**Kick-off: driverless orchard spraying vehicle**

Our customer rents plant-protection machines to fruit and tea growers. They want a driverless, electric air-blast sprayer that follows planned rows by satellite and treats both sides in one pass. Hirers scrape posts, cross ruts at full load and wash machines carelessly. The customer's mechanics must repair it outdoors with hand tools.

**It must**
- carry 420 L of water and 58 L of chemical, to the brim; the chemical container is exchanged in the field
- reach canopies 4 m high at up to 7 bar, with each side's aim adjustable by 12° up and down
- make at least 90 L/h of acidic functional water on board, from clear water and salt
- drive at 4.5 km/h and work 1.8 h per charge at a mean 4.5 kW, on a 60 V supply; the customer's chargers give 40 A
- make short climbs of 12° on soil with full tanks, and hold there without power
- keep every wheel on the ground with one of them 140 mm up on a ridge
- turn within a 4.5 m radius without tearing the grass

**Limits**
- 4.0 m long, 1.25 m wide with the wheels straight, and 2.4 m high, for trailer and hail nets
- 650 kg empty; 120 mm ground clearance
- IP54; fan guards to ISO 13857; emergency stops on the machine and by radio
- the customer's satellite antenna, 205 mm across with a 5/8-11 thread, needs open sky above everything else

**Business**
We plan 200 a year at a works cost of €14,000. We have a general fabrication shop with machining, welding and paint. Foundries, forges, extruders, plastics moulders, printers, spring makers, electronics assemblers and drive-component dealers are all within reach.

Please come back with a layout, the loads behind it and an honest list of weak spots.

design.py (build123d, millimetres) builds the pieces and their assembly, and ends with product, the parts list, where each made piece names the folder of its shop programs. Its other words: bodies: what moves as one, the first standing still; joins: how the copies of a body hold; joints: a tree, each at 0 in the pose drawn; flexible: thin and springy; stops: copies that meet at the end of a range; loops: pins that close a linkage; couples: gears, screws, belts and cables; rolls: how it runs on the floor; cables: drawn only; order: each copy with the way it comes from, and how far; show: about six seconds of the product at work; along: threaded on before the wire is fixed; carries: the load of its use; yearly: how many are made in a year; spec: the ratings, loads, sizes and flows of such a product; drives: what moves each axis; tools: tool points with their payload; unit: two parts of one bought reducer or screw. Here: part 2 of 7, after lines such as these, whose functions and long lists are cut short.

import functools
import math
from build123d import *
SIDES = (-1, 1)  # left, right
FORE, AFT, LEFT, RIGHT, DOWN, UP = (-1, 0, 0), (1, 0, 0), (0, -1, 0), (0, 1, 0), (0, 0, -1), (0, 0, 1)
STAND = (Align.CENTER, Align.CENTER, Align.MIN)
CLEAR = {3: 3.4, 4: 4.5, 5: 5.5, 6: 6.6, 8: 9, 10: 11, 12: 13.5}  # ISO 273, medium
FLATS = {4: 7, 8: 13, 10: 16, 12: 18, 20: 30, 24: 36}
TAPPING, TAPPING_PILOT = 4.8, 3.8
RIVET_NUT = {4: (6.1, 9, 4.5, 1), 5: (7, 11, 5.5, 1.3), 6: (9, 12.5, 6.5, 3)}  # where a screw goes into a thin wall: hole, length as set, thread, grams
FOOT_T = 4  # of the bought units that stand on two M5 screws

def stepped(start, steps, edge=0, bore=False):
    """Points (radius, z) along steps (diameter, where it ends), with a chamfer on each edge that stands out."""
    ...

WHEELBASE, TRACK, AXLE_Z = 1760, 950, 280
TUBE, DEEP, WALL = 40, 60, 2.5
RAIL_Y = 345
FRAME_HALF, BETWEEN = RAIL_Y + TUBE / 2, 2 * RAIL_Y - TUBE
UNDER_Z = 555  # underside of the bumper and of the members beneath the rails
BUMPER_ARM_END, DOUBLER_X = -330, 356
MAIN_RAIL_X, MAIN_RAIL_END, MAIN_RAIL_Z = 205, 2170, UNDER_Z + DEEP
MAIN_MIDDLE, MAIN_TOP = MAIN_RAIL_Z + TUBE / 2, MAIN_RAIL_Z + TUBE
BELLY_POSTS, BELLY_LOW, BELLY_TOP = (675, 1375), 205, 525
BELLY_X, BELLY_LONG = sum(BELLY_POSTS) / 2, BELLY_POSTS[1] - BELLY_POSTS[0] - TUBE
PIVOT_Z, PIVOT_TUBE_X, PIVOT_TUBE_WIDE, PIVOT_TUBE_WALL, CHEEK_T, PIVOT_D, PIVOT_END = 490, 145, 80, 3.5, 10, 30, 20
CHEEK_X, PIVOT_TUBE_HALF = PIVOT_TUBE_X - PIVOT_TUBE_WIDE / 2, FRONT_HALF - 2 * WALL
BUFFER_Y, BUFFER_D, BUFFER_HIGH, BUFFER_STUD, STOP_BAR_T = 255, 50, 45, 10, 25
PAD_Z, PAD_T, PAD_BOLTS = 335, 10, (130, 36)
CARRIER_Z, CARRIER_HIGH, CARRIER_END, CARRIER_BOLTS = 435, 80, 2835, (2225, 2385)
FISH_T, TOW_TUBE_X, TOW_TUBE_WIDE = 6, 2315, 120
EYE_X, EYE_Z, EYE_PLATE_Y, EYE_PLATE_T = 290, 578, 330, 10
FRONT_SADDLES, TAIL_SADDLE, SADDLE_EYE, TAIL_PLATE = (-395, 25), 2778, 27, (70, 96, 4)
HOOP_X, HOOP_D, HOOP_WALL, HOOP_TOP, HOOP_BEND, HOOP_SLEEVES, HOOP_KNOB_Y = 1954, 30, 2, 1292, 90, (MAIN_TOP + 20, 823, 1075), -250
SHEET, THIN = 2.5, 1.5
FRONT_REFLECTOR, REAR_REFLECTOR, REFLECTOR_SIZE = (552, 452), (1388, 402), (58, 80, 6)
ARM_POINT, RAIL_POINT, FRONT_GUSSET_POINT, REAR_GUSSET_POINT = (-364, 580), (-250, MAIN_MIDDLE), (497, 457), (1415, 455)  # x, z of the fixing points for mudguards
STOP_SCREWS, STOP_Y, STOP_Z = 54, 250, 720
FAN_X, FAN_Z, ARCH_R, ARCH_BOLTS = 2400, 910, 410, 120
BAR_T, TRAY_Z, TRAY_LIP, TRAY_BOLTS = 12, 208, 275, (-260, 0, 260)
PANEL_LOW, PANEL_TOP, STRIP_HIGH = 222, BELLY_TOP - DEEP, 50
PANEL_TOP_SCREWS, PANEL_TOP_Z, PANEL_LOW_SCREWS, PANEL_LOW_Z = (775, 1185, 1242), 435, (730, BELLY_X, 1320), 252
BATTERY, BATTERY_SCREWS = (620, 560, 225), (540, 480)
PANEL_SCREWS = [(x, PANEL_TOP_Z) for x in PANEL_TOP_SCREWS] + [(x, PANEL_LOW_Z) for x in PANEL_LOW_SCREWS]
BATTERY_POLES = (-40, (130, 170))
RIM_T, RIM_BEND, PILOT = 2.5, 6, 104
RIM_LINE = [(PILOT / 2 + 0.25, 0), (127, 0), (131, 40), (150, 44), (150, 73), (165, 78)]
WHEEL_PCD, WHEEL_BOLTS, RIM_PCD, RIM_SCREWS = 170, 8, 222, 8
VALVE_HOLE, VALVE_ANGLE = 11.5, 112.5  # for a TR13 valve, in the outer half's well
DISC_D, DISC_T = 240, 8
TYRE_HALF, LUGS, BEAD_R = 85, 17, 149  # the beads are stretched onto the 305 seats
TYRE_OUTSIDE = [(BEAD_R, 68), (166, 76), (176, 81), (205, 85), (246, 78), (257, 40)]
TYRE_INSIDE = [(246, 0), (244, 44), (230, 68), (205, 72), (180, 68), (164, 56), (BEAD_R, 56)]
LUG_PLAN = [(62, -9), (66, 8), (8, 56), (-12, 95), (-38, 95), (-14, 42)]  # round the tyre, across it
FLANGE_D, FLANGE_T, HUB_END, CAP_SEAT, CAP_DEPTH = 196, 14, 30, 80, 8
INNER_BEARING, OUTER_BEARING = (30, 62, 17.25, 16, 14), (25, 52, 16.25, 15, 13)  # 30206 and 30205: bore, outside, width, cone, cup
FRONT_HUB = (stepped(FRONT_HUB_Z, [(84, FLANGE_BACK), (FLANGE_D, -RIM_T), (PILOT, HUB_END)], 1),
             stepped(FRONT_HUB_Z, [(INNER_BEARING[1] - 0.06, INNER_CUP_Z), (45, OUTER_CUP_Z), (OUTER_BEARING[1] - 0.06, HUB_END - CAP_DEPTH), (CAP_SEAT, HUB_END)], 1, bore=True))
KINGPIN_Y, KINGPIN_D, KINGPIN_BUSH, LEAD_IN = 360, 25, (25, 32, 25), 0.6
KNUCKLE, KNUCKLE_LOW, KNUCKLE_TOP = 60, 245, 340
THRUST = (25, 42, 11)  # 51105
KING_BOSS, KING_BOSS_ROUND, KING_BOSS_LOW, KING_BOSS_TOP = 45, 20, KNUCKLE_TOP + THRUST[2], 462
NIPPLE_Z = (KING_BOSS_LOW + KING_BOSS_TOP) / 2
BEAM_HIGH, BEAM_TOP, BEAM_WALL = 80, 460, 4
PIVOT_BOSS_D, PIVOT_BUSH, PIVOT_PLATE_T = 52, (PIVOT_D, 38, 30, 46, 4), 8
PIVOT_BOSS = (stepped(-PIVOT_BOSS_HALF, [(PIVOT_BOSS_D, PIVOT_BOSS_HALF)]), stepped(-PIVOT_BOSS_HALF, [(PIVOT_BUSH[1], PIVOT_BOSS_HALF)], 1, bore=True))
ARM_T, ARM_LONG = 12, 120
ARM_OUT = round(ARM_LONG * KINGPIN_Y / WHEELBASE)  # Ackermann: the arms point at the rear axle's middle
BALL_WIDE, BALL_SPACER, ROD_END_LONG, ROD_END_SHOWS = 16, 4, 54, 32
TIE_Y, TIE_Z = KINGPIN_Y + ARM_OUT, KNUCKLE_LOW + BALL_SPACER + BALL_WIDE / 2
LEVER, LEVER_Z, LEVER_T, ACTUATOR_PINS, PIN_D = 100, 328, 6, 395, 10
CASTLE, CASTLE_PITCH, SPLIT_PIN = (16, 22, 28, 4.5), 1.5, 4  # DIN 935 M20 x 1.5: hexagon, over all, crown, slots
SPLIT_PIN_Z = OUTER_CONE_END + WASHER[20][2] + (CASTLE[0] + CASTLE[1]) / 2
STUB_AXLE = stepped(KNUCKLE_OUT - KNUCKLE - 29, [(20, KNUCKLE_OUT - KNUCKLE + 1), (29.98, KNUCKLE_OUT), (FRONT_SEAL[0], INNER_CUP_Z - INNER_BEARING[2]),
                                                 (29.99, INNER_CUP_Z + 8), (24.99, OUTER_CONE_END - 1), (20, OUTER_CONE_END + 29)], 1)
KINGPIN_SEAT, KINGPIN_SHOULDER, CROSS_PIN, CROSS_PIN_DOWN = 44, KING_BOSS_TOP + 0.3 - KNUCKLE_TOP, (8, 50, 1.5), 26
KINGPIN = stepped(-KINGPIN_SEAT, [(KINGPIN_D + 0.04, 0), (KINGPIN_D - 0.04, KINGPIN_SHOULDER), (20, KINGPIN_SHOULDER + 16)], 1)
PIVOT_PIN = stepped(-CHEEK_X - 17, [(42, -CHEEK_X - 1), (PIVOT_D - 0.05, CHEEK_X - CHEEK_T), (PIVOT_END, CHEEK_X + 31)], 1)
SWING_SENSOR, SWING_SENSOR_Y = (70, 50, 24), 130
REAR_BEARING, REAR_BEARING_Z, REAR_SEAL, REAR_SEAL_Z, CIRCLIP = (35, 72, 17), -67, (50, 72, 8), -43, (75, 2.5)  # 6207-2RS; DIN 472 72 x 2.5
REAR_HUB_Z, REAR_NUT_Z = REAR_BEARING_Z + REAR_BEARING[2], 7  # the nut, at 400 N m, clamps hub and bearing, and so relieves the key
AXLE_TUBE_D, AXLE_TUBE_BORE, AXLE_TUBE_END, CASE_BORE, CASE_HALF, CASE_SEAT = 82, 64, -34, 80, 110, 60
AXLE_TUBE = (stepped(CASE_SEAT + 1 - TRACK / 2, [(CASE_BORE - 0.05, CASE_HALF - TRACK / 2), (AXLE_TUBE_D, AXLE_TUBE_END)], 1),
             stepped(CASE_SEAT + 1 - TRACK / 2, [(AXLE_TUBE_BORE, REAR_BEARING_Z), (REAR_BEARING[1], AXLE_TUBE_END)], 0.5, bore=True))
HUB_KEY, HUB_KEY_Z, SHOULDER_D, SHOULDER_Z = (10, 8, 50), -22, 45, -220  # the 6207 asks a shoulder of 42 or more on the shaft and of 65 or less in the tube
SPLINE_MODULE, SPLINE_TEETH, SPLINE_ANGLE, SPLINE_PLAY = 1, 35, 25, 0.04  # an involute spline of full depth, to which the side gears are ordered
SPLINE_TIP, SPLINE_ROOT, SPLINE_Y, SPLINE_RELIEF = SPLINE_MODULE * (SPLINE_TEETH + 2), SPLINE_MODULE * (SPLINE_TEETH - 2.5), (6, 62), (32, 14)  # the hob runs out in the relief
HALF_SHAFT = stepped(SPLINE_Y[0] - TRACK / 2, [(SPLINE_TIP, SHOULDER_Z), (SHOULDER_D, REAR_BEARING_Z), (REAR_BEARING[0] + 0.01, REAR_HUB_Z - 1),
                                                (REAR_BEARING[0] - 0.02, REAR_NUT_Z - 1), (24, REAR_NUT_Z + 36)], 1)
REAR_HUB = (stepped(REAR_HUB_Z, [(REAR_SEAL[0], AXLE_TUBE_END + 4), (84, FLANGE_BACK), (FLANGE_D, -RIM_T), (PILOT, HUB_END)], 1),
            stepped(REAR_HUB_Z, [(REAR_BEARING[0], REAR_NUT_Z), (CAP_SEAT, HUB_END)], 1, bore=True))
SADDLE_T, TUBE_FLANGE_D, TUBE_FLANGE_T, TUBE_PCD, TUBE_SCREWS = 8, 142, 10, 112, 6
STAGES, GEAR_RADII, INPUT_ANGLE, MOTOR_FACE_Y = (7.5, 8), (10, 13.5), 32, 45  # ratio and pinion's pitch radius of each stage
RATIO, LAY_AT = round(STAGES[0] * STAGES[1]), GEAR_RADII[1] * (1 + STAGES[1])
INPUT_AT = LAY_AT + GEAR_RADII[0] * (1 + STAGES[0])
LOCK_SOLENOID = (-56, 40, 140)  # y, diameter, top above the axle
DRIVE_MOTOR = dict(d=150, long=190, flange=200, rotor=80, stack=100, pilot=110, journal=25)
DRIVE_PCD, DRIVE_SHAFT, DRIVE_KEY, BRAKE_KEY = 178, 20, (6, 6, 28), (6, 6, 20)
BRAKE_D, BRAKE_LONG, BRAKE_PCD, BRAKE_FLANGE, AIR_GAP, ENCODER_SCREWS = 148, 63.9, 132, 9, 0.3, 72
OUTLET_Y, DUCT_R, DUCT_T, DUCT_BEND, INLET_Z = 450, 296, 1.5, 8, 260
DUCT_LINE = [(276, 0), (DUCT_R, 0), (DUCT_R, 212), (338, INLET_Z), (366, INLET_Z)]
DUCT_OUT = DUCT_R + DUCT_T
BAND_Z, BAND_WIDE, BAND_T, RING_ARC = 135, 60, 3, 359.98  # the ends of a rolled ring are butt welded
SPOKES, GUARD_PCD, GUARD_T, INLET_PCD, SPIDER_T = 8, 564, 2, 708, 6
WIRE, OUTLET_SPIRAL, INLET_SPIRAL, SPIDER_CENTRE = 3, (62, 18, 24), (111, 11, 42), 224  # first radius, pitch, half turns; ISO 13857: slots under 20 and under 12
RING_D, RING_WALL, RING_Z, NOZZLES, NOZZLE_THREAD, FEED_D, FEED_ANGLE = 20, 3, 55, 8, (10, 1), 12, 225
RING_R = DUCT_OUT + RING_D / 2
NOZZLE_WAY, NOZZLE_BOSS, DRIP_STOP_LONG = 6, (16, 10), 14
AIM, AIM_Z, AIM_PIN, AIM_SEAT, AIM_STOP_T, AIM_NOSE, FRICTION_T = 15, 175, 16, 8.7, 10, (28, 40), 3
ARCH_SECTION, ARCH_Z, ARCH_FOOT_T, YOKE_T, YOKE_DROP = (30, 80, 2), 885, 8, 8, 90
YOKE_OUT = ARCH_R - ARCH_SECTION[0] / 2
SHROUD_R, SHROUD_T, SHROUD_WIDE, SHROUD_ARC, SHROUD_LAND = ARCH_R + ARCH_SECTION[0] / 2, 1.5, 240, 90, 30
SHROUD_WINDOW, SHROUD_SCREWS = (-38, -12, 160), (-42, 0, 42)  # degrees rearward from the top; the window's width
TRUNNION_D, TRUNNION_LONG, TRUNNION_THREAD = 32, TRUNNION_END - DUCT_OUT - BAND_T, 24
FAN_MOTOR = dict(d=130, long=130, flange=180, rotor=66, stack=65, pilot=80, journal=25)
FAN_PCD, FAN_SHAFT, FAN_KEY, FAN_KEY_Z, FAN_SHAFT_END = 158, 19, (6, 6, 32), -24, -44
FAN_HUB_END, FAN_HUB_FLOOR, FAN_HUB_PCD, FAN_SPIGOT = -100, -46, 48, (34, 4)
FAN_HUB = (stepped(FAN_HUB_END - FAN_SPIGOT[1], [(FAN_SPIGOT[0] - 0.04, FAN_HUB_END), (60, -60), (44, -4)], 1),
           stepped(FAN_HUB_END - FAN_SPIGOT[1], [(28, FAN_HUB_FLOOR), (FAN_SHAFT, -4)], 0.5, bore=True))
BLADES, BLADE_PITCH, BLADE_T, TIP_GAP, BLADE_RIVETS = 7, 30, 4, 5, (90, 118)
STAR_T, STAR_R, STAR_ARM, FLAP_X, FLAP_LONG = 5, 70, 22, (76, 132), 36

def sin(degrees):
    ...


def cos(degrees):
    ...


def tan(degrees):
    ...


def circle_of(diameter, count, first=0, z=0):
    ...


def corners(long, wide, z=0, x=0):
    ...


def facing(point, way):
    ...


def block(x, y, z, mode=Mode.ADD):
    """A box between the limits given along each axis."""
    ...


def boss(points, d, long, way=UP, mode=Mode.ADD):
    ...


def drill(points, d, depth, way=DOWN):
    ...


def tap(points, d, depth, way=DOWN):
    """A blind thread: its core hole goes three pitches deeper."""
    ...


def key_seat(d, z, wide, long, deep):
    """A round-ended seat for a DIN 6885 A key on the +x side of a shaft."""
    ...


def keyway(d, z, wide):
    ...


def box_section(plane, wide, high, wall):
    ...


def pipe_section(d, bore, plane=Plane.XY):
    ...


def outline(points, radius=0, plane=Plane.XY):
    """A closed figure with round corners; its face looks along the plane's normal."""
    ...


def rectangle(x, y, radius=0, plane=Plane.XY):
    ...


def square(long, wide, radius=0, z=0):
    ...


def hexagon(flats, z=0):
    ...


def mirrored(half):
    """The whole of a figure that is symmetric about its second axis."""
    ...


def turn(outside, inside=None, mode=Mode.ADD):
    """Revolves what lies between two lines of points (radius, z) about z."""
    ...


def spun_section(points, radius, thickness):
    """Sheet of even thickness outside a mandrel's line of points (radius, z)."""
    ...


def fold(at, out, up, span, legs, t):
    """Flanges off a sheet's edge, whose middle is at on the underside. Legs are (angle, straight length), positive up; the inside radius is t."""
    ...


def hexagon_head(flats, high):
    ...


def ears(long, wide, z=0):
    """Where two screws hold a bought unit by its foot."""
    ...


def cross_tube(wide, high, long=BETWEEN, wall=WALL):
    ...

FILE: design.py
def make_fish_plate():
    """Its origin is the drop post's rear corner, level with the carrier's middle."""
    end = CARRIER_BOLTS[1] - MAIN_RAIL_END + 25
    with BuildPart() as plate:
        extrude(outline([(6 - TUBE, -35), (end, -35), (end, 35), (20, 75), (6 - TUBE, 125)], 6), amount=FISH_T)
        drill([(x - MAIN_RAIL_END, 0, FISH_T) for x in CARRIER_BOLTS], CLEAR[12], FISH_T)
    return plate.part


def make_eye_plate():
    with BuildPart() as plate:
        extrude(rectangle((-40, DOUBLER_X - EYE_X), (UNDER_Z - EYE_Z, MAIN_RAIL_Z - EYE_Z), 3), amount=EYE_PLATE_T)
        drill([(0, 0, EYE_PLATE_T)], 10, EYE_PLATE_T)
    return plate.part


def make_tail_plate():
    """Guards the carrier's corner."""
    long, high, thick = TAIL_PLATE
    with BuildPart() as plate:
        extrude(rectangle((CARRIER_END - long - TAIL_SADDLE, CARRIER_END - TAIL_SADDLE), (-high / 2, high / 2), 6), amount=thick)
        drill([(0, 0, thick)], CLEAR[6], thick)
    return plate.part


def make_front_gusset():
    with BuildPart() as gusset:
        extrude(outline([(0, 0), (-202, 0), (-186, -128), (-140, -128), (-30, -222), (0, -222)]), amount=SHEET)
        drill([(FRONT_GUSSET_POINT[0] - BELLY_POSTS[0] + TUBE / 2, FRONT_GUSSET_POINT[1] - BELLY_TOP, SHEET)], RIVET_NUT[6][0], SHEET)
    return gusset.part


def make_rear_gusset():
    with BuildPart() as gusset:
        extrude(outline([(-TUBE + 2, 0), (85, 0), (85, -70), (30, -175), (-TUBE + 2, -175)], 4), amount=SHEET)
        drill([(REAR_GUSSET_POINT[0] - BELLY_POSTS[1] - TUBE / 2, REAR_GUSSET_POINT[1] - BELLY_TOP, SHEET)], RIVET_NUT[6][0], SHEET)
    return gusset.part


def make_panel_strip():
    with BuildPart() as strip:
        extrude(rectangle((-BELLY_LONG / 2, BELLY_LONG / 2), (-STRIP_HIGH, 0)), amount=SHEET)
        drill([(x - BELLY_X, PANEL_TOP_Z - PANEL_TOP, SHEET) for x in PANEL_TOP_SCREWS], RIVET_NUT[6][0], SHEET)
    return strip.part


def make_end_wall():
    with BuildPart() as wall:
        extrude(rectangle((-BETWEEN / 2, BETWEEN / 2), (0, BELLY_TOP - TUBE - TRAY_Z - SHEET - BAR_T)), amount=THIN)
    return wall.part


def make_guard_hoop():
    high = HOOP_TOP - MAIN_TOP
    with BuildPart() as hoop:
        with BuildLine() as path:
            FilletPolyline((0, -RAIL_Y, 0), (0, -RAIL_Y, high), (0, RAIL_Y, high), (0, RAIL_Y, 0), radius=HOOP_BEND)
        sweep(pipe_section(HOOP_D, HOOP_D - 2 * HOOP_WALL, Plane((0, -RAIL_Y, 0))), path=path.wire())
    return hoop.part


def make_hoop_sleeve():
    with BuildPart() as sleeve:
        extrude(pipe_section(TUBE, HOOP_D), amount=28)
    return sleeve.part


def make_weld_stud(base):
    with BuildPart() as stud:
        turn([(base / 2, 0), (base / 2, 3), (5, 3), (5, 19), (4, 20)])
    return stud.part


def make_ball_handle():
    with BuildPart() as handle:
        turn([(13, 0), (10, 6), (10, 34)])
        with Locations((0, 0, 52)):
            Sphere(25)
        drill([(0, 0, 0)], 10, 20, UP)
    return handle.part


def make_lashing_eye():
    with BuildPart() as eye:
        turn([(5, -14), (5, 0), (12.5, 0), (12.5, 4), (8, 9)])
        with Locations(Location((0, 0, 23), (90, 0, 0))):
            Torus(14, 4.5)
    return eye.part


def make_cable_saddle():
    with BuildPart() as saddle:
        extrude(square(20, 44, 3), amount=44)
        drill([(-10, 0, SADDLE_EYE)], 26, 20, AFT)
        drill([(0, 0, 0)], 6, 12, UP)
    return saddle.part


def make_sonar():
    with BuildPart() as sonar:
        turn([(9, -40), (9, 0), (15, 0), (15, 4), (12, 7), (9, 7), (9, 5)])
    return sonar.part


def make_reflector():
    with BuildPart() as reflector:
        extrude(square(*REFLECTOR_SIZE[:2], 10), amount=REFLECTOR_SIZE[2])
        chamfer(reflector.edges().group_by(Axis.Z)[-1], 3)
    return reflector.part


# ---------------------------------------------------------------- belly box

def make_battery_tray():
    half = FRAME_HALF - THIN - 2 * SHEET
    with BuildPart() as tray:
        extrude(square(BELLY_LONG + 2 * TUBE, BETWEEN - 4, 6), amount=SHEET)
        extrude(square(BELLY_LONG - 4, 2 * half), amount=SHEET)
        for s in SIDES:
            fold((0, s * half, 0), (0, s, 0), UP, BELLY_LONG - 4, [(90, TRAY_LIP - TRAY_Z - 2 * SHEET)], SHEET)
            drill([(x - BELLY_X, s * (FRAME_HALF - THIN), PANEL_LOW_Z - TRAY_Z) for x in PANEL_LOW_SCREWS], RIVET_NUT[6][0], SHEET, (0, -s, 0))
        drill([(x - BELLY_X, y, SHEET) for x in BELLY_POSTS for y in TRAY_BOLTS] + corners(*BATTERY_SCREWS, SHEET), CLEAR[8], SHEET)
        for x, y, _ in corners(BATTERY_SCREWS[0] / 2, BATTERY_SCREWS[1] / 2):
            extrude(rectangle((x - 90, x + 90), (y - 70, y + 70), 20), amount=SHEET, mode=Mode.SUBTRACT)  # air for the pack
    return tray.part


def make_belly_panel():
    with BuildPart() as panel:
        extrude(rectangle((2 - BELLY_LONG / 2, BELLY_LONG / 2 - 2), (0, PANEL_TOP - 2 - PANEL_LOW), 4), amount=THIN)
        drill([(x - BELLY_X, z - PANEL_LOW, THIN) for x, z in PANEL_SCREWS], CLEAR[6], THIN)
    return panel.part


def make_battery():
    long, wide, high = BATTERY
    with BuildPart() as pack:
        extrude(square(long, wide, 12), amount=high - 20)
        extrude(square(long + 8, wide + 8, 16, high - 20), amount=20)  # lid
        boss([(BATTERY_POLES[0], y, high) for y in BATTERY_POLES[1]], 26, 22)
        block((-80, 80), (-200, -100), (high, high + 20))  # management board and its CAN socket
        drill(corners(*BATTERY_SCREWS), 8, 16, UP)
    return pack.part


# ---------------------------------------------------------------- wheels

def both_halves(half):
    return [*half, *[(r, -z) for r, z in reversed(half) if z]]


def make_tyre():
    with BuildSketch(Plane.XZ) as carcass:
        with BuildLine():
            out = Polyline(*both_halves(TYRE_OUTSIDE))
            room = Polyline(*both_halves(TYRE_INSIDE[::-1]))
            Line(out @ 0, room @ 0)
            Line(out @ 1, room @ 1)
        make_face()
        fillet([corner for corner in carcass.vertices() if any(math.dist((corner.X, abs(corner.Y)), p) < 0.1 for p in TYRE_OUTSIDE[3:5])], 22)
    with BuildPart() as tyre:
        turn(both_halves([(218, 76), (226, TYRE_HALF + 2), (264, TYRE_HALF + 2), (AXLE_Z - 6, TYRE_HALF - 6), (AXLE_Z, 25)])[::-1], both_halves([(218, 76), (236, 73), (251, 46)])[::-1])
        lugs = [Rot(0, 0, 360 * (k + s / 4) / LUGS) * outline([(u, s * v) for u, v in LUG_PLAN], plane=Plane.YZ.offset(200)) for k in range(LUGS) for s in SIDES]
        extrude([lug.face() for lug in lugs], amount=100, mode=Mode.INTERSECT)
        revolve(carcass.sketch, axis=Axis.Z)
    return tyre.part


def valve_seat():
    """In the middle of the rim's well; z points toward the hub."""
    low, high = (Vector(r, 0, z) for r, z in RIM_LINE[1:3])
    return Rot(0, 0, VALVE_ANGLE) * Plane((low + high) / 2, x_dir=high - low, z_dir=(high - low).cross(Vector(RIGHT))).location


def make_tyre_valve():
    """The inner tube, on which it is vulcanised, is left off"""
    with BuildPart() as valve:
        turn([(10, -RIM_T - 3), (10, -RIM_T), (VALVE_HOLE / 2, -RIM_T), (VALVE_HOLE / 2, 2), (4.5, 18), (3.8, 18), (3.8, 23), (5, 23), (5, 32), (4, 33)])
    return valve.part


def make_outer_rim():
    with BuildPart() as rim:
        add(make_rim_half())
        with Locations(valve_seat()):
            Cylinder(VALVE_HOLE / 2, 4 * RIM_T, mode=Mode.SUBTRACT)
    return rim.part


@functools.cache
def make_rim_half():
    with BuildPart() as rim:
        revolve(spun_section(RIM_LINE, RIM_BEND, RIM_T), axis=Axis.Z)
        drill(circle_of(WHEEL_PCD, WHEEL_BOLTS), CLEAR[12], RIM_T)
        drill(circle_of(RIM_PCD, RIM_SCREWS, 180 / WHEEL_BOLTS), CLEAR[8], RIM_T)
    return rim.part


def make_wheel_disc():
    with BuildPart() as disc:
        extrude(pipe_section(DISC_D, PILOT + 1), amount=DISC_T)
        drill(circle_of(WHEEL_PCD, WHEEL_BOLTS, z=DISC_T), CLEAR[12], DISC_T)
        drill(circle_of(RIM_PCD, RIM_SCREWS, 180 / WHEEL_BOLTS, DISC_T), 8, DISC_T)
    return disc.part


def make_front_hub():
    with BuildPart() as hub:
        turn(*FRONT_HUB)
        drill(circle_of(WHEEL_PCD, WHEEL_BOLTS, z=-RIM_T), 12, FLANGE_T)
    return hub.part


def make_rear_hub():
    with BuildPart() as hub:
        turn(*REAR_HUB)
        drill(circle_of(WHEEL_PCD, WHEEL_BOLTS, z=-RIM_T), 12, FLANGE_T)
        keyway(REAR_BEARING[0], (REAR_HUB_Z, REAR_NUT_Z), HUB_KEY[0])
    return hub.part


def make_grease_cap():
    r = CAP_SEAT / 2 + 0.5
    with BuildPart() as cap:
        turn([(r - 1, 1 - CAP_DEPTH), (r, 2 - CAP_DEPTH), (r, 0), (r + 3, 0), (r + 3, 2), (r, 3), (r - 2, 14), (r - 8, 19), (0, 20)],
             [(r - 4, 1 - CAP_DEPTH), (r - 4, 3), (r - 5, 12), (r - 9, 16), (0, 17)])
    return cap.part


def taper_track(size, z):
    bore, d, wide, cone, cup = size
    return d / 2 - 1.8 - (cup - z) * tan(14)


def make_bearing_cup(size):
    with BuildPart() as cup:
        turn([(size[1] / 2 - 1, 0), (size[1] / 2, 1), (size[1] / 2, size[4])], [(taper_track(size, z), z) for z in (0, size[4])])
    return cup.part


def make_bearing_cone(size):
    """Inner ring, rollers and cage of a taper roller bearing; the cup's back is at z = 0."""
    bore, d, wide, cone, cup = size
    roller, middle = (d - bore) * 0.22, wide - cone * 0.53
    pitch = taper_track(size, middle) - 0.05 - roller / 2 / cos(14)
    with BuildPart() as ring:
        turn([(pitch - roller / 2 - cone * 0.08, wide - cone), (pitch - roller / 2 + cone * 0.12, wide - 2), (pitch, wide - 2), (pitch, wide)],
             [(bore / 2, wide - cone), (bore / 2, wide - 1), (bore / 2 + 1, wide)])
        with BuildSketch(Plane.XZ):  # the rollers, as the ring that they sweep
            with Locations((pitch, middle)):
                Rectangle(roller, cone * 0.62, rotation=-14)
        revolve(axis=Axis.Z)
    return ring.part


def make_shaft_seal(bore, d, wide):
    """As fitted; free, its rubber coat is 0.3 over and its lips are under size"""
    r, outside = bore / 2, d / 2
    with BuildPart() as seal:
        turn([(outside - 0.7, 0), (outside, 0.7), (outside, wide)],
             [(r + 1.5, 0), (r, 0.6), (r + 1.4, 2), (r, 0.72 * wide), (r + 1.6, wide - 0.4), (r + 2.4, wide - 0.4), (r + 2.4, 2), (outside - 2.5, 2), (outside - 2.5, wide)])
    return seal.part


# ---------------------------------------------------------------- front axle

def make_axle_beam():
    with BuildPart() as beam:
        cross_tube(TUBE, BEAM_HIGH, 2 * KINGPIN_Y - KING_BOSS, BEAM_WALL)
        drill([(TUBE / 2, SWING_SENSOR_Y + u, v) for u, v, _ in ears(*SWING_SENSOR[:2])], 4, BEAM_WALL, FORE)
    return beam.part


def make_swing_sensor():
    """The cable leaves its face."""
    long, wide, high = SWING_SENSOR
    with BuildPart() as sensor:
        extrude(square(long, wide, 5), amount=FOOT_T)
        extrude(square(long - 32, wide, 4), amount=high)
        drill(ears(long, wide, FOOT_T), CLEAR[4], FOOT_T)
    return sensor.part


def make_kingpin_boss():
    """Its corners toward the wheel, at +y, are round, so that the tyre's sidewall clears them at full lock."""
    high = KING_BOSS_TOP - KING_BOSS_LOW
    with BuildPart() as housing:
        extrude(square(KING_BOSS, KING_BOSS), amount=high)
        fillet(housing.edges().filter_by(Axis.Z).group_by(Axis.Y)[-1], KING_BOSS_ROUND)
        turn(stepped(0, [(KINGPIN_BUSH[1], high)], LEAD_IN, bore=True), mode=Mode.SUBTRACT)
        drill([(-KING_BOSS / 2, 0, NIPPLE_Z - KING_BOSS_LOW)], 6, KING_BOSS / 2, AFT)
    return housing.part


def make_grease_nipple():
    """Its grease fills the boss, passes the lower bush into the thrust bearing, and lifts the seal's lip on its way out."""
    with BuildPart() as nipple:
        extrude(hexagon(7), amount=3)
        turn([(3, -5.5), (3, 3), (2.2, 5), (3.25, 7.5), (2, 10.5)])
        drill([(0, 0, -5.5)], 2.5, 8.5, UP)
    return nipple.part


def make_kingpin_seal():
    """A V-ring, stretched from a bore of 36 onto the thrust bearing's housing washer; the knuckle bends its lip back by 2, and the lip presses on the knuckle."""
    r, high, lip = THRUST[1] / 2 - 0.5, THRUST[2], -0.4
    with BuildPart() as seal:
        turn([(r + 7.5, lip), (r + 2.5, high - 5), (r + 5.5, high - 4), (r + 5.5, high)], [(r + 6, lip), (r + 0.6, high - 5.5), (r, high - 3), (r, high)])
    return seal.part


def make_pivot_boss():
    with BuildPart() as housing:
        turn(*PIVOT_BOSS)
    return housing.part


def make_pivot_plate():
    low = BEAM_TOP - BEAM_HIGH + 12 - PIVOT_Z
    with BuildPart() as plate:
        extrude(outline(mirrored([(90, low), (90, low + 50), (30, 42)]), 14), amount=PIVOT_PLATE_T)
        drill([(0, 0, PIVOT_PLATE_T)], PIVOT_BOSS_D + 0.4, PIVOT_PLATE_T)
    return plate.part


def make_pivot_pin():
    with BuildPart() as pin:
        turn(PIVOT_PIN)
        drill([(-21, 0, -CHEEK_X - 9)], 8, 42, AFT)  # for a bar that holds it while the nut is tightened
    return pin.part


def make_axle_buffer():
    with BuildPart() as buffer:
        turn([(BUFFER_STUD / 2, -STOP_BAR_T), (BUFFER_STUD / 2, 0), (BUFFER_D / 2, 0), (BUFFER_D / 2, BUFFER_HIGH)])
    return buffer.part


def make_knuckle():
    with BuildPart() as knuckle:
        extrude(square(KNUCKLE, KNUCKLE, z=KNUCKLE_LOW - AXLE_Z), amount=KNUCKLE_TOP - KNUCKLE_LOW)
        drill([(0, -KNUCKLE / 2, 0)], INNER_BEARING[0], KNUCKLE, RIGHT)
        drill([(0, 0, 0)], KINGPIN_D, KNUCKLE_TOP - AXLE_Z, UP)
        drill([(KNUCKLE / 2, 0, KNUCKLE_TOP - CROSS_PIN_DOWN - AXLE_Z)], CROSS_PIN[0], KNUCKLE, FORE)
        for mouth in ((0, -KNUCKLE / 2, 0), (0, 0, KNUCKLE_TOP - AXLE_Z)):
            chamfer(min(knuckle.edges().filter_by(GeomType.CIRCLE), key=lambda edge: (edge.arc_center - mouth).length), LEAD_IN)
    return knuckle.part


def make_kingpin():
    with BuildPart() as pin:
        turn(KINGPIN)
        drill([(KINGPIN_D, 0, -CROSS_PIN_DOWN)], CROSS_PIN[0], 2 * KINGPIN_D, FORE)
    return pin.part


def make_cross_pin():
    d, long, wall = CROSS_PIN
    with BuildPart() as pin:
        turn(stepped(-long / 2, [(d, long / 2)], wall / 2), stepped(-long / 2, [(d - 2 * wall, long / 2)]))
        block((0, d), (-0.5, 0.5), (-long, long), Mode.SUBTRACT)
    return pin.part


def make_stub_axle():
    with BuildPart() as axle:
        turn(STUB_AXLE)
        drill([(10, 0, SPLIT_PIN_Z)], SPLIT_PIN, 20, FORE)
    return axle.part


def make_castle_nut():
    """Sets the bearings' play in steps of a sixth of its pitch."""
    body, high, crown, slot = CASTLE
    with BuildPart() as nut:
        hexagon_head(FLATS[20], body)
        Cylinder(crown / 2, high, align=STAND)
        with Locations(*[Pos(0, 0, body) * Rot(0, 0, 60 * k) for k in range(3)]):
            Box(2 * crown, slot, high, align=STAND, mode=Mode.SUBTRACT)
        drill([(0, 0, high)], 20, high)
    return nut.part


def make_split_pin():
    """It lies along z, eye up, with its legs opened behind the nut's crown."""
    reach = CASTLE[2] / 2 + 1
    with BuildPart() as pin:
        Cylinder(SPLIT_PIN / 2, 2 * reach)
        with Locations(Pos(0, 0, reach + 2.5) * Rot(0, 90, 0)):
            Torus(2.8, 1)
        block((-1.8, 1.8), (-9, 9), (-reach - 1.3, 0.5 - reach))
    return pin.part


def lever_outline(root, tip, radius):
    """A lever from two corners to a round tip."""
    with BuildSketch(mode=Mode.PRIVATE) as lever:
        points = []
        for corner, way in zip(root, SIDES):
            reach = Vector(corner) - Vector(tip)
            points.append(Vector(tip) + reach.normalized().rotate(Axis.Z, way * math.degrees(math.acos(radius / reach.length))) * radius)
        with BuildLine():
            Polyline(points[0], *root, points[1])
            TangentArc(points[1], points[0], tangent=points[1] - Vector(root[1]))
        make_face()
    return lever.sketch


def make_steering_arm():
    with BuildPart() as arm:
        extrude(lever_outline([(22, -22), (22, 22)], (-ARM_LONG, ARM_OUT), 16), amount=ARM_T, dir=UP)
        drill([(-ARM_LONG, ARM_OUT, ARM_T)], 12.2, ARM_T)
    return arm.part


def make_actuator_lever():
    with BuildPart() as lever:
        extrude(lever_outline([(KNUCKLE / 2, 26), (KNUCKLE / 2, -26)], (LEVER, 0), 13), amount=LEVER_T, dir=UP)
        drill([(LEVER, 0, LEVER_T)], PIN_D + 0.2, LEVER_T)
    return lever.part


def make_actuator_post():
    with BuildPart() as tube:
        extrude(box_section(Plane.XY, TUBE, 2 * TUBE, BEAM_WALL), amount=BEAM_TOP - BEAM_HIGH - LEVER_Z - LEVER_T / 2)
    return tube.part


def make_actuator_tab():
    with BuildPart() as tab:
        extrude(lever_outline([(-28, 110), (-28, -13)], (LEVER, 0), 13), amount=LEVER_T, dir=UP)
        drill([(LEVER, 0, LEVER_T)], PIN_D + 0.2, LEVER_T)
    return tab.part


def thrust_washer(bore, d):
    with BuildPart() as washer:
        extrude(pipe_section(d, bore), amount=3)
    return washer.part


def make_thrust_ring():
    """Shaft washer and ring of balls of a 51105."""
    bore, d, high = THRUST
    with BuildPart() as ring:
        add(thrust_washer(bore, d - 0.4))
        with Locations((0, 0, high - 5.9)):
            Torus((bore + d) / 4, 2.9)
    return ring.part


def make_thrust_washer():
    return thrust_washer(THRUST[0] + 1, THRUST[1])


def make_tie_rod():
    half = TIE_Y - ROD_END_SHOWS
    with BuildPart() as rod:
        Cylinder(10, 2 * half)
        for s in SIDES:
            tap([(0, 0, s * half)], 12, 28, (0, 0, -s))
    return rod.part


def make_rod_end():
    """The ball's bore lies along z, the stud points to +y."""
    with BuildPart() as end:
        Cylinder(16, 12)
        boss([(0, 14, 0)], 12, ROD_END_LONG - 14, RIGHT)
        Sphere(11.15, mode=Mode.SUBTRACT)
    return end.part


def make_rod_end_ball():
    with BuildPart() as ball:
        Sphere(11.12)
        Box(30, 30, BALL_WIDE, mode=Mode.INTERSECT)
        Cylinder(6, BALL_WIDE, mode=Mode.SUBTRACT)
    return ball.part


def fork(y, deep):
    """The slot and pin hole of an actuator's eye."""
    block((-30, 30), (y - deep[0], y + deep[1]), (-LEVER_T / 2 - 0.2, LEVER_T / 2 + 0.2), Mode.SUBTRACT)
    drill([(0, y, 30)], PIN_D + 0.2, 60)


def make_steering_actuator():
    """The rear pin is its origin; the rod leaves toward -y."""
    with BuildPart() as case:
        extrude(rectangle((-26, 112), (-42, 42), 24, Plane.XZ.offset(22)), amount=48)  # spur gear case
        extrude(rectangle((-22, 22), (-22, 22), 5, Plane.XZ.offset(70)), amount=215)
        boss([(70, -70, 0)], 78, 140, LEFT)  # motor
        boss([(70, -210, 0)], 56, 22, LEFT)  # position encoder
        block((-14, 14), (-22, 0), (-14, 14))
        Cylinder(14, 28)
        fork(0, (16, 16))
        drill([(0, -72, 0)], 28.2, 220, LEFT)
    return case.part


def make_actuator_rod():
    with BuildPart() as rod:
        boss([(0, -14, 0)], 28, 258, RIGHT)
        drill([(0, 45, 0)], 20, 200, RIGHT)
        fork(0, (16, 34))
    return rod.part


def make_clevis_pin():
    with BuildPart() as pin:
        turn(stepped(-33, [(PIN_D, -29.55), (8, -28.5), (PIN_D, 0), (16, 3)]))
    return pin.part


def make_pin_clip():
    with BuildPart() as clip:
        extrude(pipe_section(16, 8), amount=1)
        block((0, 8), (-3.3, 3.3), (0, 1), Mode.SUBTRACT)
    return clip.part


def other_lock(angle):
    """How far the tie rod turns the right knuckle when the left one has turned by angle."""
    ball = Vector(-ARM_LONG, -ARM_OUT).rotate(Axis.Z, angle) + Vector(0, -2 * KINGPIN_Y)
    arm = Vector(-ARM_LONG, ARM_OUT)
    apart = math.degrees(math.acos((ball.length ** 2 + arm.length ** 2 - (2 * TIE_Y) ** 2) / (2 * ball.length * arm.length)))
    return math.degrees(math.atan2(ball.Y, ball.X) - math.atan2(arm.Y, arm.X)) + 360 - apart


def stroke(angle):
    return math.hypot(LEVER * (1 - cos(angle)), ACTUATOR_PINS - LEVER * sin(angle)) - ACTUATOR_PINS


# ---------------------------------------------------------------- rear axle

def make_axle_tube():
    with BuildPart() as tube:
        turn(*AXLE_TUBE)
        drill([(0, 0, REAR_HUB_Z)], CIRCLIP[0], CIRCLIP[1] + 0.15, UP)
    return tube.part


def make_tube_flange():
    """Takes the gearbox's reaction into the tube; its face is set on sealant."""
    with BuildPart() as flange:
        extrude(pipe_section(TUBE_FLANGE_D, AXLE_TUBE_D), amount=TUBE_FLANGE_T)
        drill(circle_of(TUBE_PCD, TUBE_SCREWS, z=TUBE_FLANGE_T), CLEAR[10], TUBE_FLANGE_T)
    return flange.part


def make_saddle_cheek():
    high = PAD_Z - SADDLE_T - AXLE_Z
    with BuildPart() as cheek:
        extrude(outline(mirrored([(52, 0), (52, high)])), amount=SADDLE_T)
        drill([(0, 0, SADDLE_T)], AXLE_TUBE_D, SADDLE_T)
    return cheek.part


def make_saddle_plate():
    with BuildPart() as plate:
        extrude(square(PAD_BOLTS[0] + 40, PAD_BOLTS[1] + 36, 8), amount=SADDLE_T)
        drill(corners(*PAD_BOLTS, SADDLE_T), CLEAR[10], SADDLE_T)
    return plate.part


def spline_section(root, tip, play, z):
    """The shaft's involute teeth between two diameters; play widens them."""
    pitch_r, involute = SPLINE_MODULE * SPLINE_TEETH / 2, lambda angle: math.tan(angle) - angle
    thick = SPLINE_MODULE * math.pi / 2 + play
    half = lambda r: math.degrees(thick / 2 / pitch_r + involute(math.radians(SPLINE_ANGLE)) - involute(math.acos(pitch_r * cos(SPLINE_ANGLE) / r)))
    radii = [root / 2, (root + tip) / 4, tip / 2]
    with BuildSketch(Plane.XY.offset(z), mode=Mode.PRIVATE) as figure:
        with BuildLine():
            flanks = [[Vector(r, 0).rotate(Axis.Z, 360 * k / SPLINE_TEETH + s * half(r)) for r in radii[::-s]] for k in range(SPLINE_TEETH) for s in SIDES]
            for flank, following in zip(flanks, flanks[1:] + flanks[:1]):
                ThreePointArc(*flank)
                Line(flank[-1], following[0])
        make_face()
    return figure.sketch


def make_half_shaft():
    start, end = (y - TRACK / 2 for y in SPLINE_Y)
    with BuildPart() as shaft:
        turn(HALF_SHAFT)
        extrude(pipe_section(SHOULDER_D, SPLINE_RELIEF[0], Plane.XY.offset(end)), amount=SPLINE_RELIEF[1], mode=Mode.SUBTRACT)
        extrude(square(SHOULDER_D, SHOULDER_D, z=start) - spline_section(SPLINE_ROOT, SPLINE_TIP + 0.2, 0, start), amount=end - start, dir=UP, mode=Mode.SUBTRACT)
        key_seat(REAR_BEARING[0], HUB_KEY_Z, HUB_KEY[0], HUB_KEY[2], 5)
    return shaft.part


def make_bearing_outer_ring(bore, d, wide):
    with BuildPart() as ring:
        turn(stepped(0, [(d, wide)], 1), stepped(0, [(d - (d - bore) * 0.25, wide)]))
    return ring.part


def make_bearing_inner_ring(bore, d, wide):
    """With its balls."""
    with BuildPart() as ring:
        turn(stepped(0, [(bore + (d - bore) * 0.3, wide)]), stepped(0, [(bore, wide)], 1, bore=True))
        with Locations(*circle_of((bore + d) / 2 - (d - bore) * 0.03 - 0.06, 9, z=wide / 2)):
            Sphere((d - bore) * 0.14)
    return ring.part


def make_circlip():
    with BuildPart() as clip:
        extrude(pipe_section(CIRCLIP[0], CIRCLIP[0] - 11), amount=CIRCLIP[1])
        block((0, CIRCLIP[0]), (-8, 8), (0, CIRCLIP[1]), Mode.SUBTRACT)
    return clip.part


def along_case(distance):
    return distance * cos(INPUT_ANGLE), -distance * sin(INPUT_ANGLE)


def case_outline(less, z):
    with BuildSketch(Plane.XY.offset(z), mode=Mode.PRIVATE) as figure:
        Circle(124 - less)
        with Locations(along_case(INPUT_AT)):
            Circle(DRIVE_MOTOR["flange"] / 2 + 10 - less)
        add(Rot(0, 0, -INPUT_ANGLE) * outline([(0, less - 122), (INPUT_AT, less - 108), (INPUT_AT, 108 - less), (0, 122 - less)]))
    return figure.sketch


def make_gearbox():
    """z runs along the axle to the right, x to the rear, y down. Unless the solenoid is fed, a spring locks the differential;
    the lock's fork and dog collar are left off"""
    shaft, (lock_y, lock_d, lock_top) = along_case(INPUT_AT), LOCK_SOLENOID
    with BuildPart() as case:
        turn(both_halves([(TUBE_FLANGE_D / 2, CASE_HALF), (TUBE_FLANGE_D / 2, 72), (96, MOTOR_FACE_Y - 2)])[::-1])
        extrude(case_outline(8, 0), amount=MOTOR_FACE_Y, both=True)
        extrude(case_outline(0, 0), amount=6, both=True)  # the flanges of the two halves
        boss([(0, -lock_top, lock_y)], lock_d, 70, RIGHT)
        extrude(case_outline(14, -36), amount=62, mode=Mode.SUBTRACT)  # oil bath
        boss([(shaft[0], shaft[1] - 106, 0)], 10, 26, LEFT)  # breather
        turn(stepped(-CASE_HALF, [(CASE_BORE, -CASE_SEAT), (56.1, CASE_SEAT), (CASE_BORE, CASE_HALF)], LEAD_IN, bore=True), mode=Mode.SUBTRACT)
        drill([(*along_case(LAY_AT), 39)], 20.1, 81)
        drill([(*shaft, MOTOR_FACE_Y)], DRIVE_MOTOR["pilot"], 4)
        drill([(*shaft, MOTOR_FACE_Y)], 36.1, MOTOR_FACE_Y)
        drill(drive_motor_holes(), 8, 16)
        for s in SIDES:
            drill(circle_of(TUBE_PCD, TUBE_SCREWS, z=s * CASE_HALF), 10, 20, (0, 0, -s))
    return case.part


def drive_motor_holes():
    return [(along_case(INPUT_AT)[0] + x, along_case(INPUT_AT)[1] + y, MOTOR_FACE_Y) for x, y, _ in circle_of(DRIVE_PCD, 4, 30)]


def make_side_gear():
    with BuildPart() as gear:
        turn([(20, 3), (38, 14), (28, 14), (28, CASE_SEAT - 2)])
        extrude(spline_section(SPLINE_ROOT + SPLINE_MODULE / 2, SPLINE_TIP + SPLINE_MODULE / 2, SPLINE_PLAY, 0), amount=CASE_SEAT, dir=UP, mode=Mode.SUBTRACT)
    return gear.part


def make_crown_wheel():
    """With the differential's cage. The gears of the bought box are drawn at their pitch circles"""
    with BuildPart() as wheel:
        turn(stepped(-25, [(88, -16), (2 * GEAR_RADII[1] * STAGES[1] - 0.2, 23), (88, 25)]), stepped(-25, [(56.1, -14.2), (78, 14.2), (56.1, 25)]))
        boss([(-42, 0, 0)], 5.6, 84, AFT)  # cross pin
        Cylinder(20, 5.8)
    return wheel.part


def make_lay_shaft():
    with BuildPart() as shaft:
        turn(stepped(-41.8, [(20, -35), (2 * GEAR_RADII[0] * STAGES[0] - 0.2, -17), (2 * GEAR_RADII[1], 25.8), (20, 38.8)]))
    return shaft.part


def make_input_pinion():
    with BuildPart() as pinion:
        turn(stepped(-MOTOR_FACE_Y - 35.8, [(2 * GEAR_RADII[0], -60), (36, -4)]))
        drill([(0, 0, 0)], DRIVE_SHAFT, 48)
        keyway(DRIVE_SHAFT, (-48, 0), DRIVE_KEY[0])
    return pinion.part


def motor_housing(d, long, flange, rotor, stack, pilot, journal):
    """A finned housing behind a flange face at z = 0, with its two bearing seats."""
    seat = 2 * journal + 2
    turn(stepped(-3, [(pilot, 0), (flange, 10), (d - 16, long - 22), (d, long)]),
         stepped(-3, [(journal + 1, 3), (seat, 18), (d - 26, long - 20), (seat, long - 5), (journal + 1, long)]))
    with Locations(*[Rot(0, 0, 18 * k) * Pos(d / 2 - 5, 0, 24) for k in range(20)]):
        Box(10, 3, long - 52, align=STAND)
    block((-22, 22), (-d / 2 - 20, -d / 2 + 10), (long - 70, long - 26))  # terminal box


def make_motor_stator(d, long, rotor, stack, **_):
    low, high = (long - stack) / 2, (long + stack) / 2
    with BuildPart() as stator:
        turn(stepped(low - 10, [(d - 34, low), (d - 26, high), (d - 34, high + 10)]), stepped(low - 10, [(rotor + 8, low), (rotor + 1.2, high), (rotor + 8, high + 10)]))
    return stator.part


def make_motor_bearing(journal, **_):
    with BuildPart() as bearing:
        extrude(pipe_section(2 * journal + 2, journal), amount=15)
    return bearing.part


def rotor_steps(long, rotor, stack, journal, **_):
    return [(journal, 18), (journal + 6, (long - stack) / 2), (rotor, (long + stack) / 2), (journal + 6, long - 20), (journal, long - 4)]


def make_drive_motor():
    with BuildPart() as motor:
        motor_housing(**DRIVE_MOTOR)
        drill(circle_of(DRIVE_PCD, 4, 30, 10), CLEAR[8], 10)
        drill(circle_of(BRAKE_PCD, 3, 90, DRIVE_MOTOR["long"]), 6, 14)
    return motor.part

def make_drive_rotor():
    long = DRIVE_MOTOR["long"]
    with BuildPart() as rotor:
        turn(stepped(-44, [(DRIVE_SHAFT, -4), *rotor_steps(**DRIVE_MOTOR), (DRIVE_SHAFT, long + BRAKE_LONG - 2)]))
        key_seat(DRIVE_SHAFT, -25, DRIVE_KEY[0], DRIVE_KEY[2], 3.5)
        key_seat(DRIVE_SHAFT, long + BRAKE_FLANGE + 13, BRAKE_KEY[0], BRAKE_KEY[2], 3.5)
    return rotor.part


def make_brake():
    """A closed housing, sealed against the motor in front and by the encoder behind."""
    with BuildPart() as brake:
        turn(stepped(0, [(BRAKE_D, BRAKE_LONG)], 1), stepped(0, [(43, BRAKE_LONG)]))
        drill([(0, 0, BRAKE_FLANGE)], BRAKE_PCD - 11, 10, UP)  # between flange and armature lies the disc
        drill(circle_of(BRAKE_PCD, 3, 90, BRAKE_LONG), 6.4, BRAKE_LONG)
        drill(circle_of(ENCODER_SCREWS, 2, z=BRAKE_LONG), 4, 10)
    return brake.part


def make_brake_disc():
    with BuildPart() as disc:
        turn(stepped(AIR_GAP / 2, [(BRAKE_PCD - 13, 10 - AIR_GAP / 2), (42, 25)]), stepped(AIR_GAP / 2, [(DRIVE_SHAFT, 25)]))
        keyway(DRIVE_SHAFT, (0, 25), BRAKE_KEY[0])
    return disc.part


def make_motor_encoder():
    with BuildPart() as encoder:
        turn(stepped(0, [(ENCODER_SCREWS + 14, 3), (58, 20)], 0.5))
        drill(circle_of(ENCODER_SCREWS, 2, z=3), CLEAR[4], 3)
    return encoder.part


# ---------------------------------------------------------------- fan heads

def make_fan_duct():
    with BuildPart() as duct:
        revolve(spun_section(DUCT_LINE, DUCT_BEND, DUCT_T), axis=Axis.Z)
        drill(circle_of(GUARD_PCD, SPOKES), TAPPING_PILOT, DUCT_T)
        drill(circle_of(INLET_PCD, SPOKES, z=INLET_Z), CLEAR[8], DUCT_T)
    return duct.part


def make_duct_band():
    with BuildPart() as band:
        revolve(rectangle((DUCT_OUT, DUCT_OUT + BAND_T), (0, BAND_WIDE), plane=Plane.XZ), axis=Axis.Z, revolution_arc=RING_ARC)
    return band.part


def make_trunnion():
    with BuildPart() as trunnion:
        Cylinder(TRUNNION_D / 2, TRUNNION_LONG, align=STAND)
        drill([(0, 0, TRUNNION_LONG)], AIM_PIN, AIM_SEAT)
        tap([(0, 0, TRUNNION_LONG - AIM_SEAT)], 12, TRUNNION_THREAD)
    return trunnion.part


def make_aim_stop():
    """It lies along the trunnion; x runs out from the band, y away from the trunnion's axis. Its nose reaches into the yoke's notch."""
    near, far = AIM_NOSE
    body, nose = TRUNNION_LONG - 2, YOKE_OUT - DUCT_OUT - BAND_T
    with BuildPart() as stop:
        extrude(outline([(0, TRUNNION_D / 2), (body, TRUNNION_D / 2), (body, near), (nose, near), (nose, far), (0, far)]), amount=AIM_STOP_T)
    return stop.part


def make_nozzle_ring():
    with BuildPart() as ring:
        revolve(pipe_section(RING_D, RING_D - 2 * RING_WALL, Plane.XZ.shift_origin((RING_R, 0, 0))), axis=Axis.Z, revolution_arc=RING_ARC)
        drill(circle_of(2 * RING_R, NOZZLES, 180 / NOZZLES), NOZZLE_WAY, RING_D)
        drill(circle_of(2 * RING_R, 1, FEED_ANGLE), FEED_D, RING_D, (cos(FEED_ANGLE), sin(FEED_ANGLE), 0))
    return ring.part


def make_nozzle_boss():
    """It sits on the ring like a saddle; x points away from the ring's axis."""
    d, high = NOZZLE_BOSS
    with BuildPart() as saddle:
        boss([(0, 0, -3)], d, high + 3)
        with Locations((-RING_R, 0, -RING_D / 2)):
            Torus(RING_R, RING_D / 2, rotation=(0, 0, 180), mode=Mode.SUBTRACT)
        drill([(0, 0, high)], NOZZLE_THREAD[0], 7)
        drill([(0, 0, high)], NOZZLE_WAY, high + 3)
    return saddle.part


def make_drip_stop():
    """One under each nozzle keeps the ring full between rows."""
    with BuildPart() as valve:
        extrude(hexagon(15), amount=DRIP_STOP_LONG)
        boss([(0, 0, 0)], NOZZLE_THREAD[0], 6, DOWN)
        drill([(0, 0, DRIP_STOP_LONG)], NOZZLE_THREAD[0], 7)
        drill([(0, 0, -6)], NOZZLE_WAY, DRIP_STOP_LONG, UP)  # its ball and spring are left off
    return valve.part


def make_nozzle():
    with BuildPart() as nozzle:
        extrude(hexagon(15), amount=6)
        turn([(5, -6), (5, 0), (6.5, 0), (6.5, 8), (8, 9), (8, 18), (4, 24)])
        turn([(3, -6), (3, 21), (0.6, 22), (0.6, 24)], mode=Mode.SUBTRACT)
    return nozzle.part


def tail_bore(d):
    return max(0.7 * d, d - 4)


def hose_tail(at, way, d, long=32):
    """A barbed tail for a hose of bore d."""
    with BuildPart(mode=Mode.PRIVATE) as tail:
        turn([(d / 2, 0), (d / 2, long - 20), (d / 2 + 1, long - 20), (d / 2 - 0.4, long - 10), (d / 2 + 1, long - 10), (d / 2 - 0.6, long)],
             [(tail_bore(d) / 2, 0), (tail_bore(d) / 2, long)])
    add(facing(at, way) * tail.part)


def make_ring_inlet():
    with BuildPart() as valve:
        turn([(FEED_D / 2, -5), (FEED_D / 2, 0), (10, 0), (10, 14), (19, 18), (19, 52), (24, 54), (24, 72), (20, 76)])
        hose_tail((18, 0, 35), AFT, 12)
        drill([(0, 0, -5)], 8, 44, UP)
        drill([(0, 0, 35)], tail_bore(12), 19, AFT)
    return valve.part


def star(centre, reach, wide):
    with BuildSketch(mode=Mode.PRIVATE) as figure:
        Circle(centre / 2)
        for k in range(SPOKES // 2):
            SlotOverall(2 * reach, wide, rotation=360 * k / SPOKES)
    return figure.sketch


def make_guard_star():
    with BuildPart() as guard:
        extrude(star(135, DUCT_OUT, 12), amount=GUARD_T)
        drill(circle_of(GUARD_PCD, SPOKES, z=GUARD_T), CLEAR[5], GUARD_T)
    return guard.part


def spiral_radii(first, pitch, half_turns, rim=False):
    """A rim is one more half turn, about the duct's axis, which keeps the slot along the duct as narrow as the others."""
    radii = [first + k * pitch / 2 for k in range(half_turns)]
    return [*radii, radii[-1] + pitch / 4] if rim else radii


def spiral(first, pitch, half_turns, rim=False):
    """Wire wound in half circles of growing radius."""
    with BuildPart() as wire:
        add([Solid.revolve(Face(Wire.make_circle(WIRE / 2, Plane.XZ.shift_origin((r, 0, 0)))), 180, Axis.Z).moved(Rot(0, 0, 180 * k) * Pos(pitch / 4 if k < half_turns else 0, 0, 0))
             for k, r in enumerate(spiral_radii(first, pitch, half_turns, rim))])
    return wire.part


def make_outlet_spiral():
    return spiral(*OUTLET_SPIRAL)


def make_inlet_spiral():
    return spiral(*INLET_SPIRAL, rim=True)


def make_motor_spider():
    with BuildPart() as spider:
        extrude(star(SPIDER_CENTRE, INLET_PCD / 2 + 11, 22), amount=SPIDER_T)
        drill([(0, 0, SPIDER_T)], FAN_MOTOR["pilot"] + 0.4, SPIDER_T)
        drill(circle_of(INLET_PCD, SPOKES, z=SPIDER_T), CLEAR[8], SPIDER_T)
        drill(circle_of(FAN_PCD, 4, 45, SPIDER_T), CLEAR[8], SPIDER_T)
    return spider.part


def make_fan_motor():
    with BuildPart() as motor:
        motor_housing(**FAN_MOTOR)
        boss([(0, 0, FAN_MOTOR["long"] - 2)], 70, 6)  # cover of the Hall sensors
        drill(circle_of(FAN_PCD, 4, 45, 10), CLEAR[8], 10)
    return motor.part


def make_fan_rotor():
    with BuildPart() as rotor:
        turn(stepped(FAN_SHAFT_END, [(FAN_SHAFT, -4), *rotor_steps(**FAN_MOTOR)]))
        key_seat(FAN_SHAFT, FAN_KEY_Z, FAN_KEY[0], FAN_KEY[2], 3.5)
        drill([(0, 0, FAN_SHAFT_END)], 6, 18, UP)
    return rotor.part


def make_fan_hub():
    with BuildPart() as hub:
        turn(*FAN_HUB)
        keyway(FAN_SHAFT, (FAN_HUB_FLOOR, -4), FAN_KEY[0])
        tap(circle_of(FAN_HUB_PCD, 4, 45, FAN_HUB_END), 6, 14, UP)
    return hub.part


def flap_root():
    """Where a flap leaves the star, so that the blade on it points at the axis."""
    return -STAR_T * sin(BLADE_PITCH) - FLAP_LONG / 2 * cos(BLADE_PITCH)


def blade_seats():
    rise = STAR_T * (2 - cos(BLADE_PITCH)) + FLAP_LONG / 2 * sin(BLADE_PITCH)
    return [Rot(0, 0, 360 * k / BLADES) * Pos(0, 0, rise) * Rot(BLADE_PITCH, 0, 0) for k in range(BLADES)]


def make_blade_star():
    """Its bore centres it on the hub. The finished impeller is balanced to G6.3 by drilling the star."""
    with BuildPart() as arm:
        extrude(rectangle((0, FLAP_X[1]), (flap_root() - STAR_ARM, flap_root())), amount=STAR_T)
        fold((sum(FLAP_X) / 2, flap_root(), 0), RIGHT, UP, FLAP_X[1] - FLAP_X[0], [(BLADE_PITCH, FLAP_LONG)], STAR_T)
        drill([(blade_seats()[0] * Pos(x, 0, 0)).position for x in BLADE_RIVETS], 5.2, STAR_T, (0, sin(BLADE_PITCH), -cos(BLADE_PITCH)))
    with BuildPart() as plate:
        Cylinder(STAR_R, STAR_T, align=STAND)
        add([arm.part.rotate(Axis.Z, 360 * k / BLADES) for k in range(BLADES)])
        drill([(0, 0, STAR_T)], FAN_SPIGOT[0], STAR_T)
        drill(circle_of(FAN_HUB_PCD, 4, 45, STAR_T), CLEAR[6], STAR_T)
    return plate.part


def make_fan_blade():
    tip, camber = DUCT_R - TIP_GAP, 520
    with BuildPart() as blade:
        with BuildSketch() as plan:
            with BuildLine():
                edge = Polyline((tip - 3, -48), (190, -55), (FLAP_X[1] + 6, -18), (FLAP_X[0], -18), (FLAP_X[0], 18), (FLAP_X[1] + 6, 18), (190, 55), (tip - 3, 48))
                ThreePointArc(edge @ 0, (tip, 0), edge @ 1)
            make_face()
            fillet(plan.vertices(), 12)
        extrude(amount=BLADE_T, dir=UP)
        boss([(0, 0, BLADE_T + 0.4 - camber)], 2 * camber, DUCT_R, AFT, Mode.INTERSECT)
        drill([(x, 0, BLADE_T) for x in BLADE_RIVETS], 5.2, BLADE_T)
    return blade.part


# ---------------------------------------------------------------- the arch that carries them

def on_arch(angle, rise=0):
    """On the arch's back, about its centre; x points rearward along it."""
    return Rot(0, angle, 0) * Pos(0, 0, SHROUD_R + rise)


def shroud_holes(d):
    with Locations(*[on_arch(angle) for angle in SHROUD_SCREWS]):
        Cylinder(d / 2, 8, mode=Mode.SUBTRACT)


def make_arch_shroud():
    """Keeps branches and drip off the motors. Its ends stay straight where the rolls cannot reach."""
    section = lambda angle, wide, more=0: rectangle((-wide / 2, wide / 2), (-more, SHROUD_T + more), plane=Plane(on_arch(angle) * Plane.YZ.location))
    first, last, wide = SHROUD_WINDOW
    with BuildPart() as shroud:
        revolve(section(-SHROUD_ARC / 2, SHROUD_WIDE), axis=Axis.Y, revolution_arc=SHROUD_ARC)
        for s in SIDES:
            extrude(section(s * SHROUD_ARC / 2, SHROUD_WIDE), amount=s * SHROUD_LAND)
        revolve(section(first, wide, 1), axis=Axis.Y, revolution_arc=last - first, mode=Mode.SUBTRACT)
        shroud_holes(CLEAR[5])
    return shroud.part


def make_fan_arch():
    front, rear = (z + ARCH_FOOT_T - ARCH_Z for _, z in ARCH_FEET)
    with BuildPart() as arch:
        with BuildLine() as path:
            Line((-ARCH_R, 0, front), (-ARCH_R, 0, 0))
            ThreePointArc((-ARCH_R, 0, 0), (0, 0, ARCH_R), (ARCH_R, 0, 0))
            Line((ARCH_R, 0, 0), (ARCH_R, 0, rear))
        sweep(box_section(Plane((-ARCH_R, 0, front)), *ARCH_SECTION), path=path.wire())
        drill([(ARCH_R + ARCH_SECTION[0] / 2, s * STOP_SCREWS / 2, STOP_Z - ARCH_Z) for s in SIDES], RIVET_NUT[4][0], ARCH_SECTION[2], FORE)
        shroud_holes(RIVET_NUT[5][0])
    return arch.part


def make_arch_foot():
    with BuildPart() as foot:
        extrude(square(TUBE + 4, ARCH_BOLTS + 40, 6), amount=ARCH_FOOT_T)
        drill([(0, s * ARCH_BOLTS / 2, ARCH_FOOT_T) for s in SIDES], CLEAR[10], ARCH_FOOT_T)
        drill([(0, 0, ARCH_FOOT_T)], 10, ARCH_FOOT_T)  # drain
    return foot.part
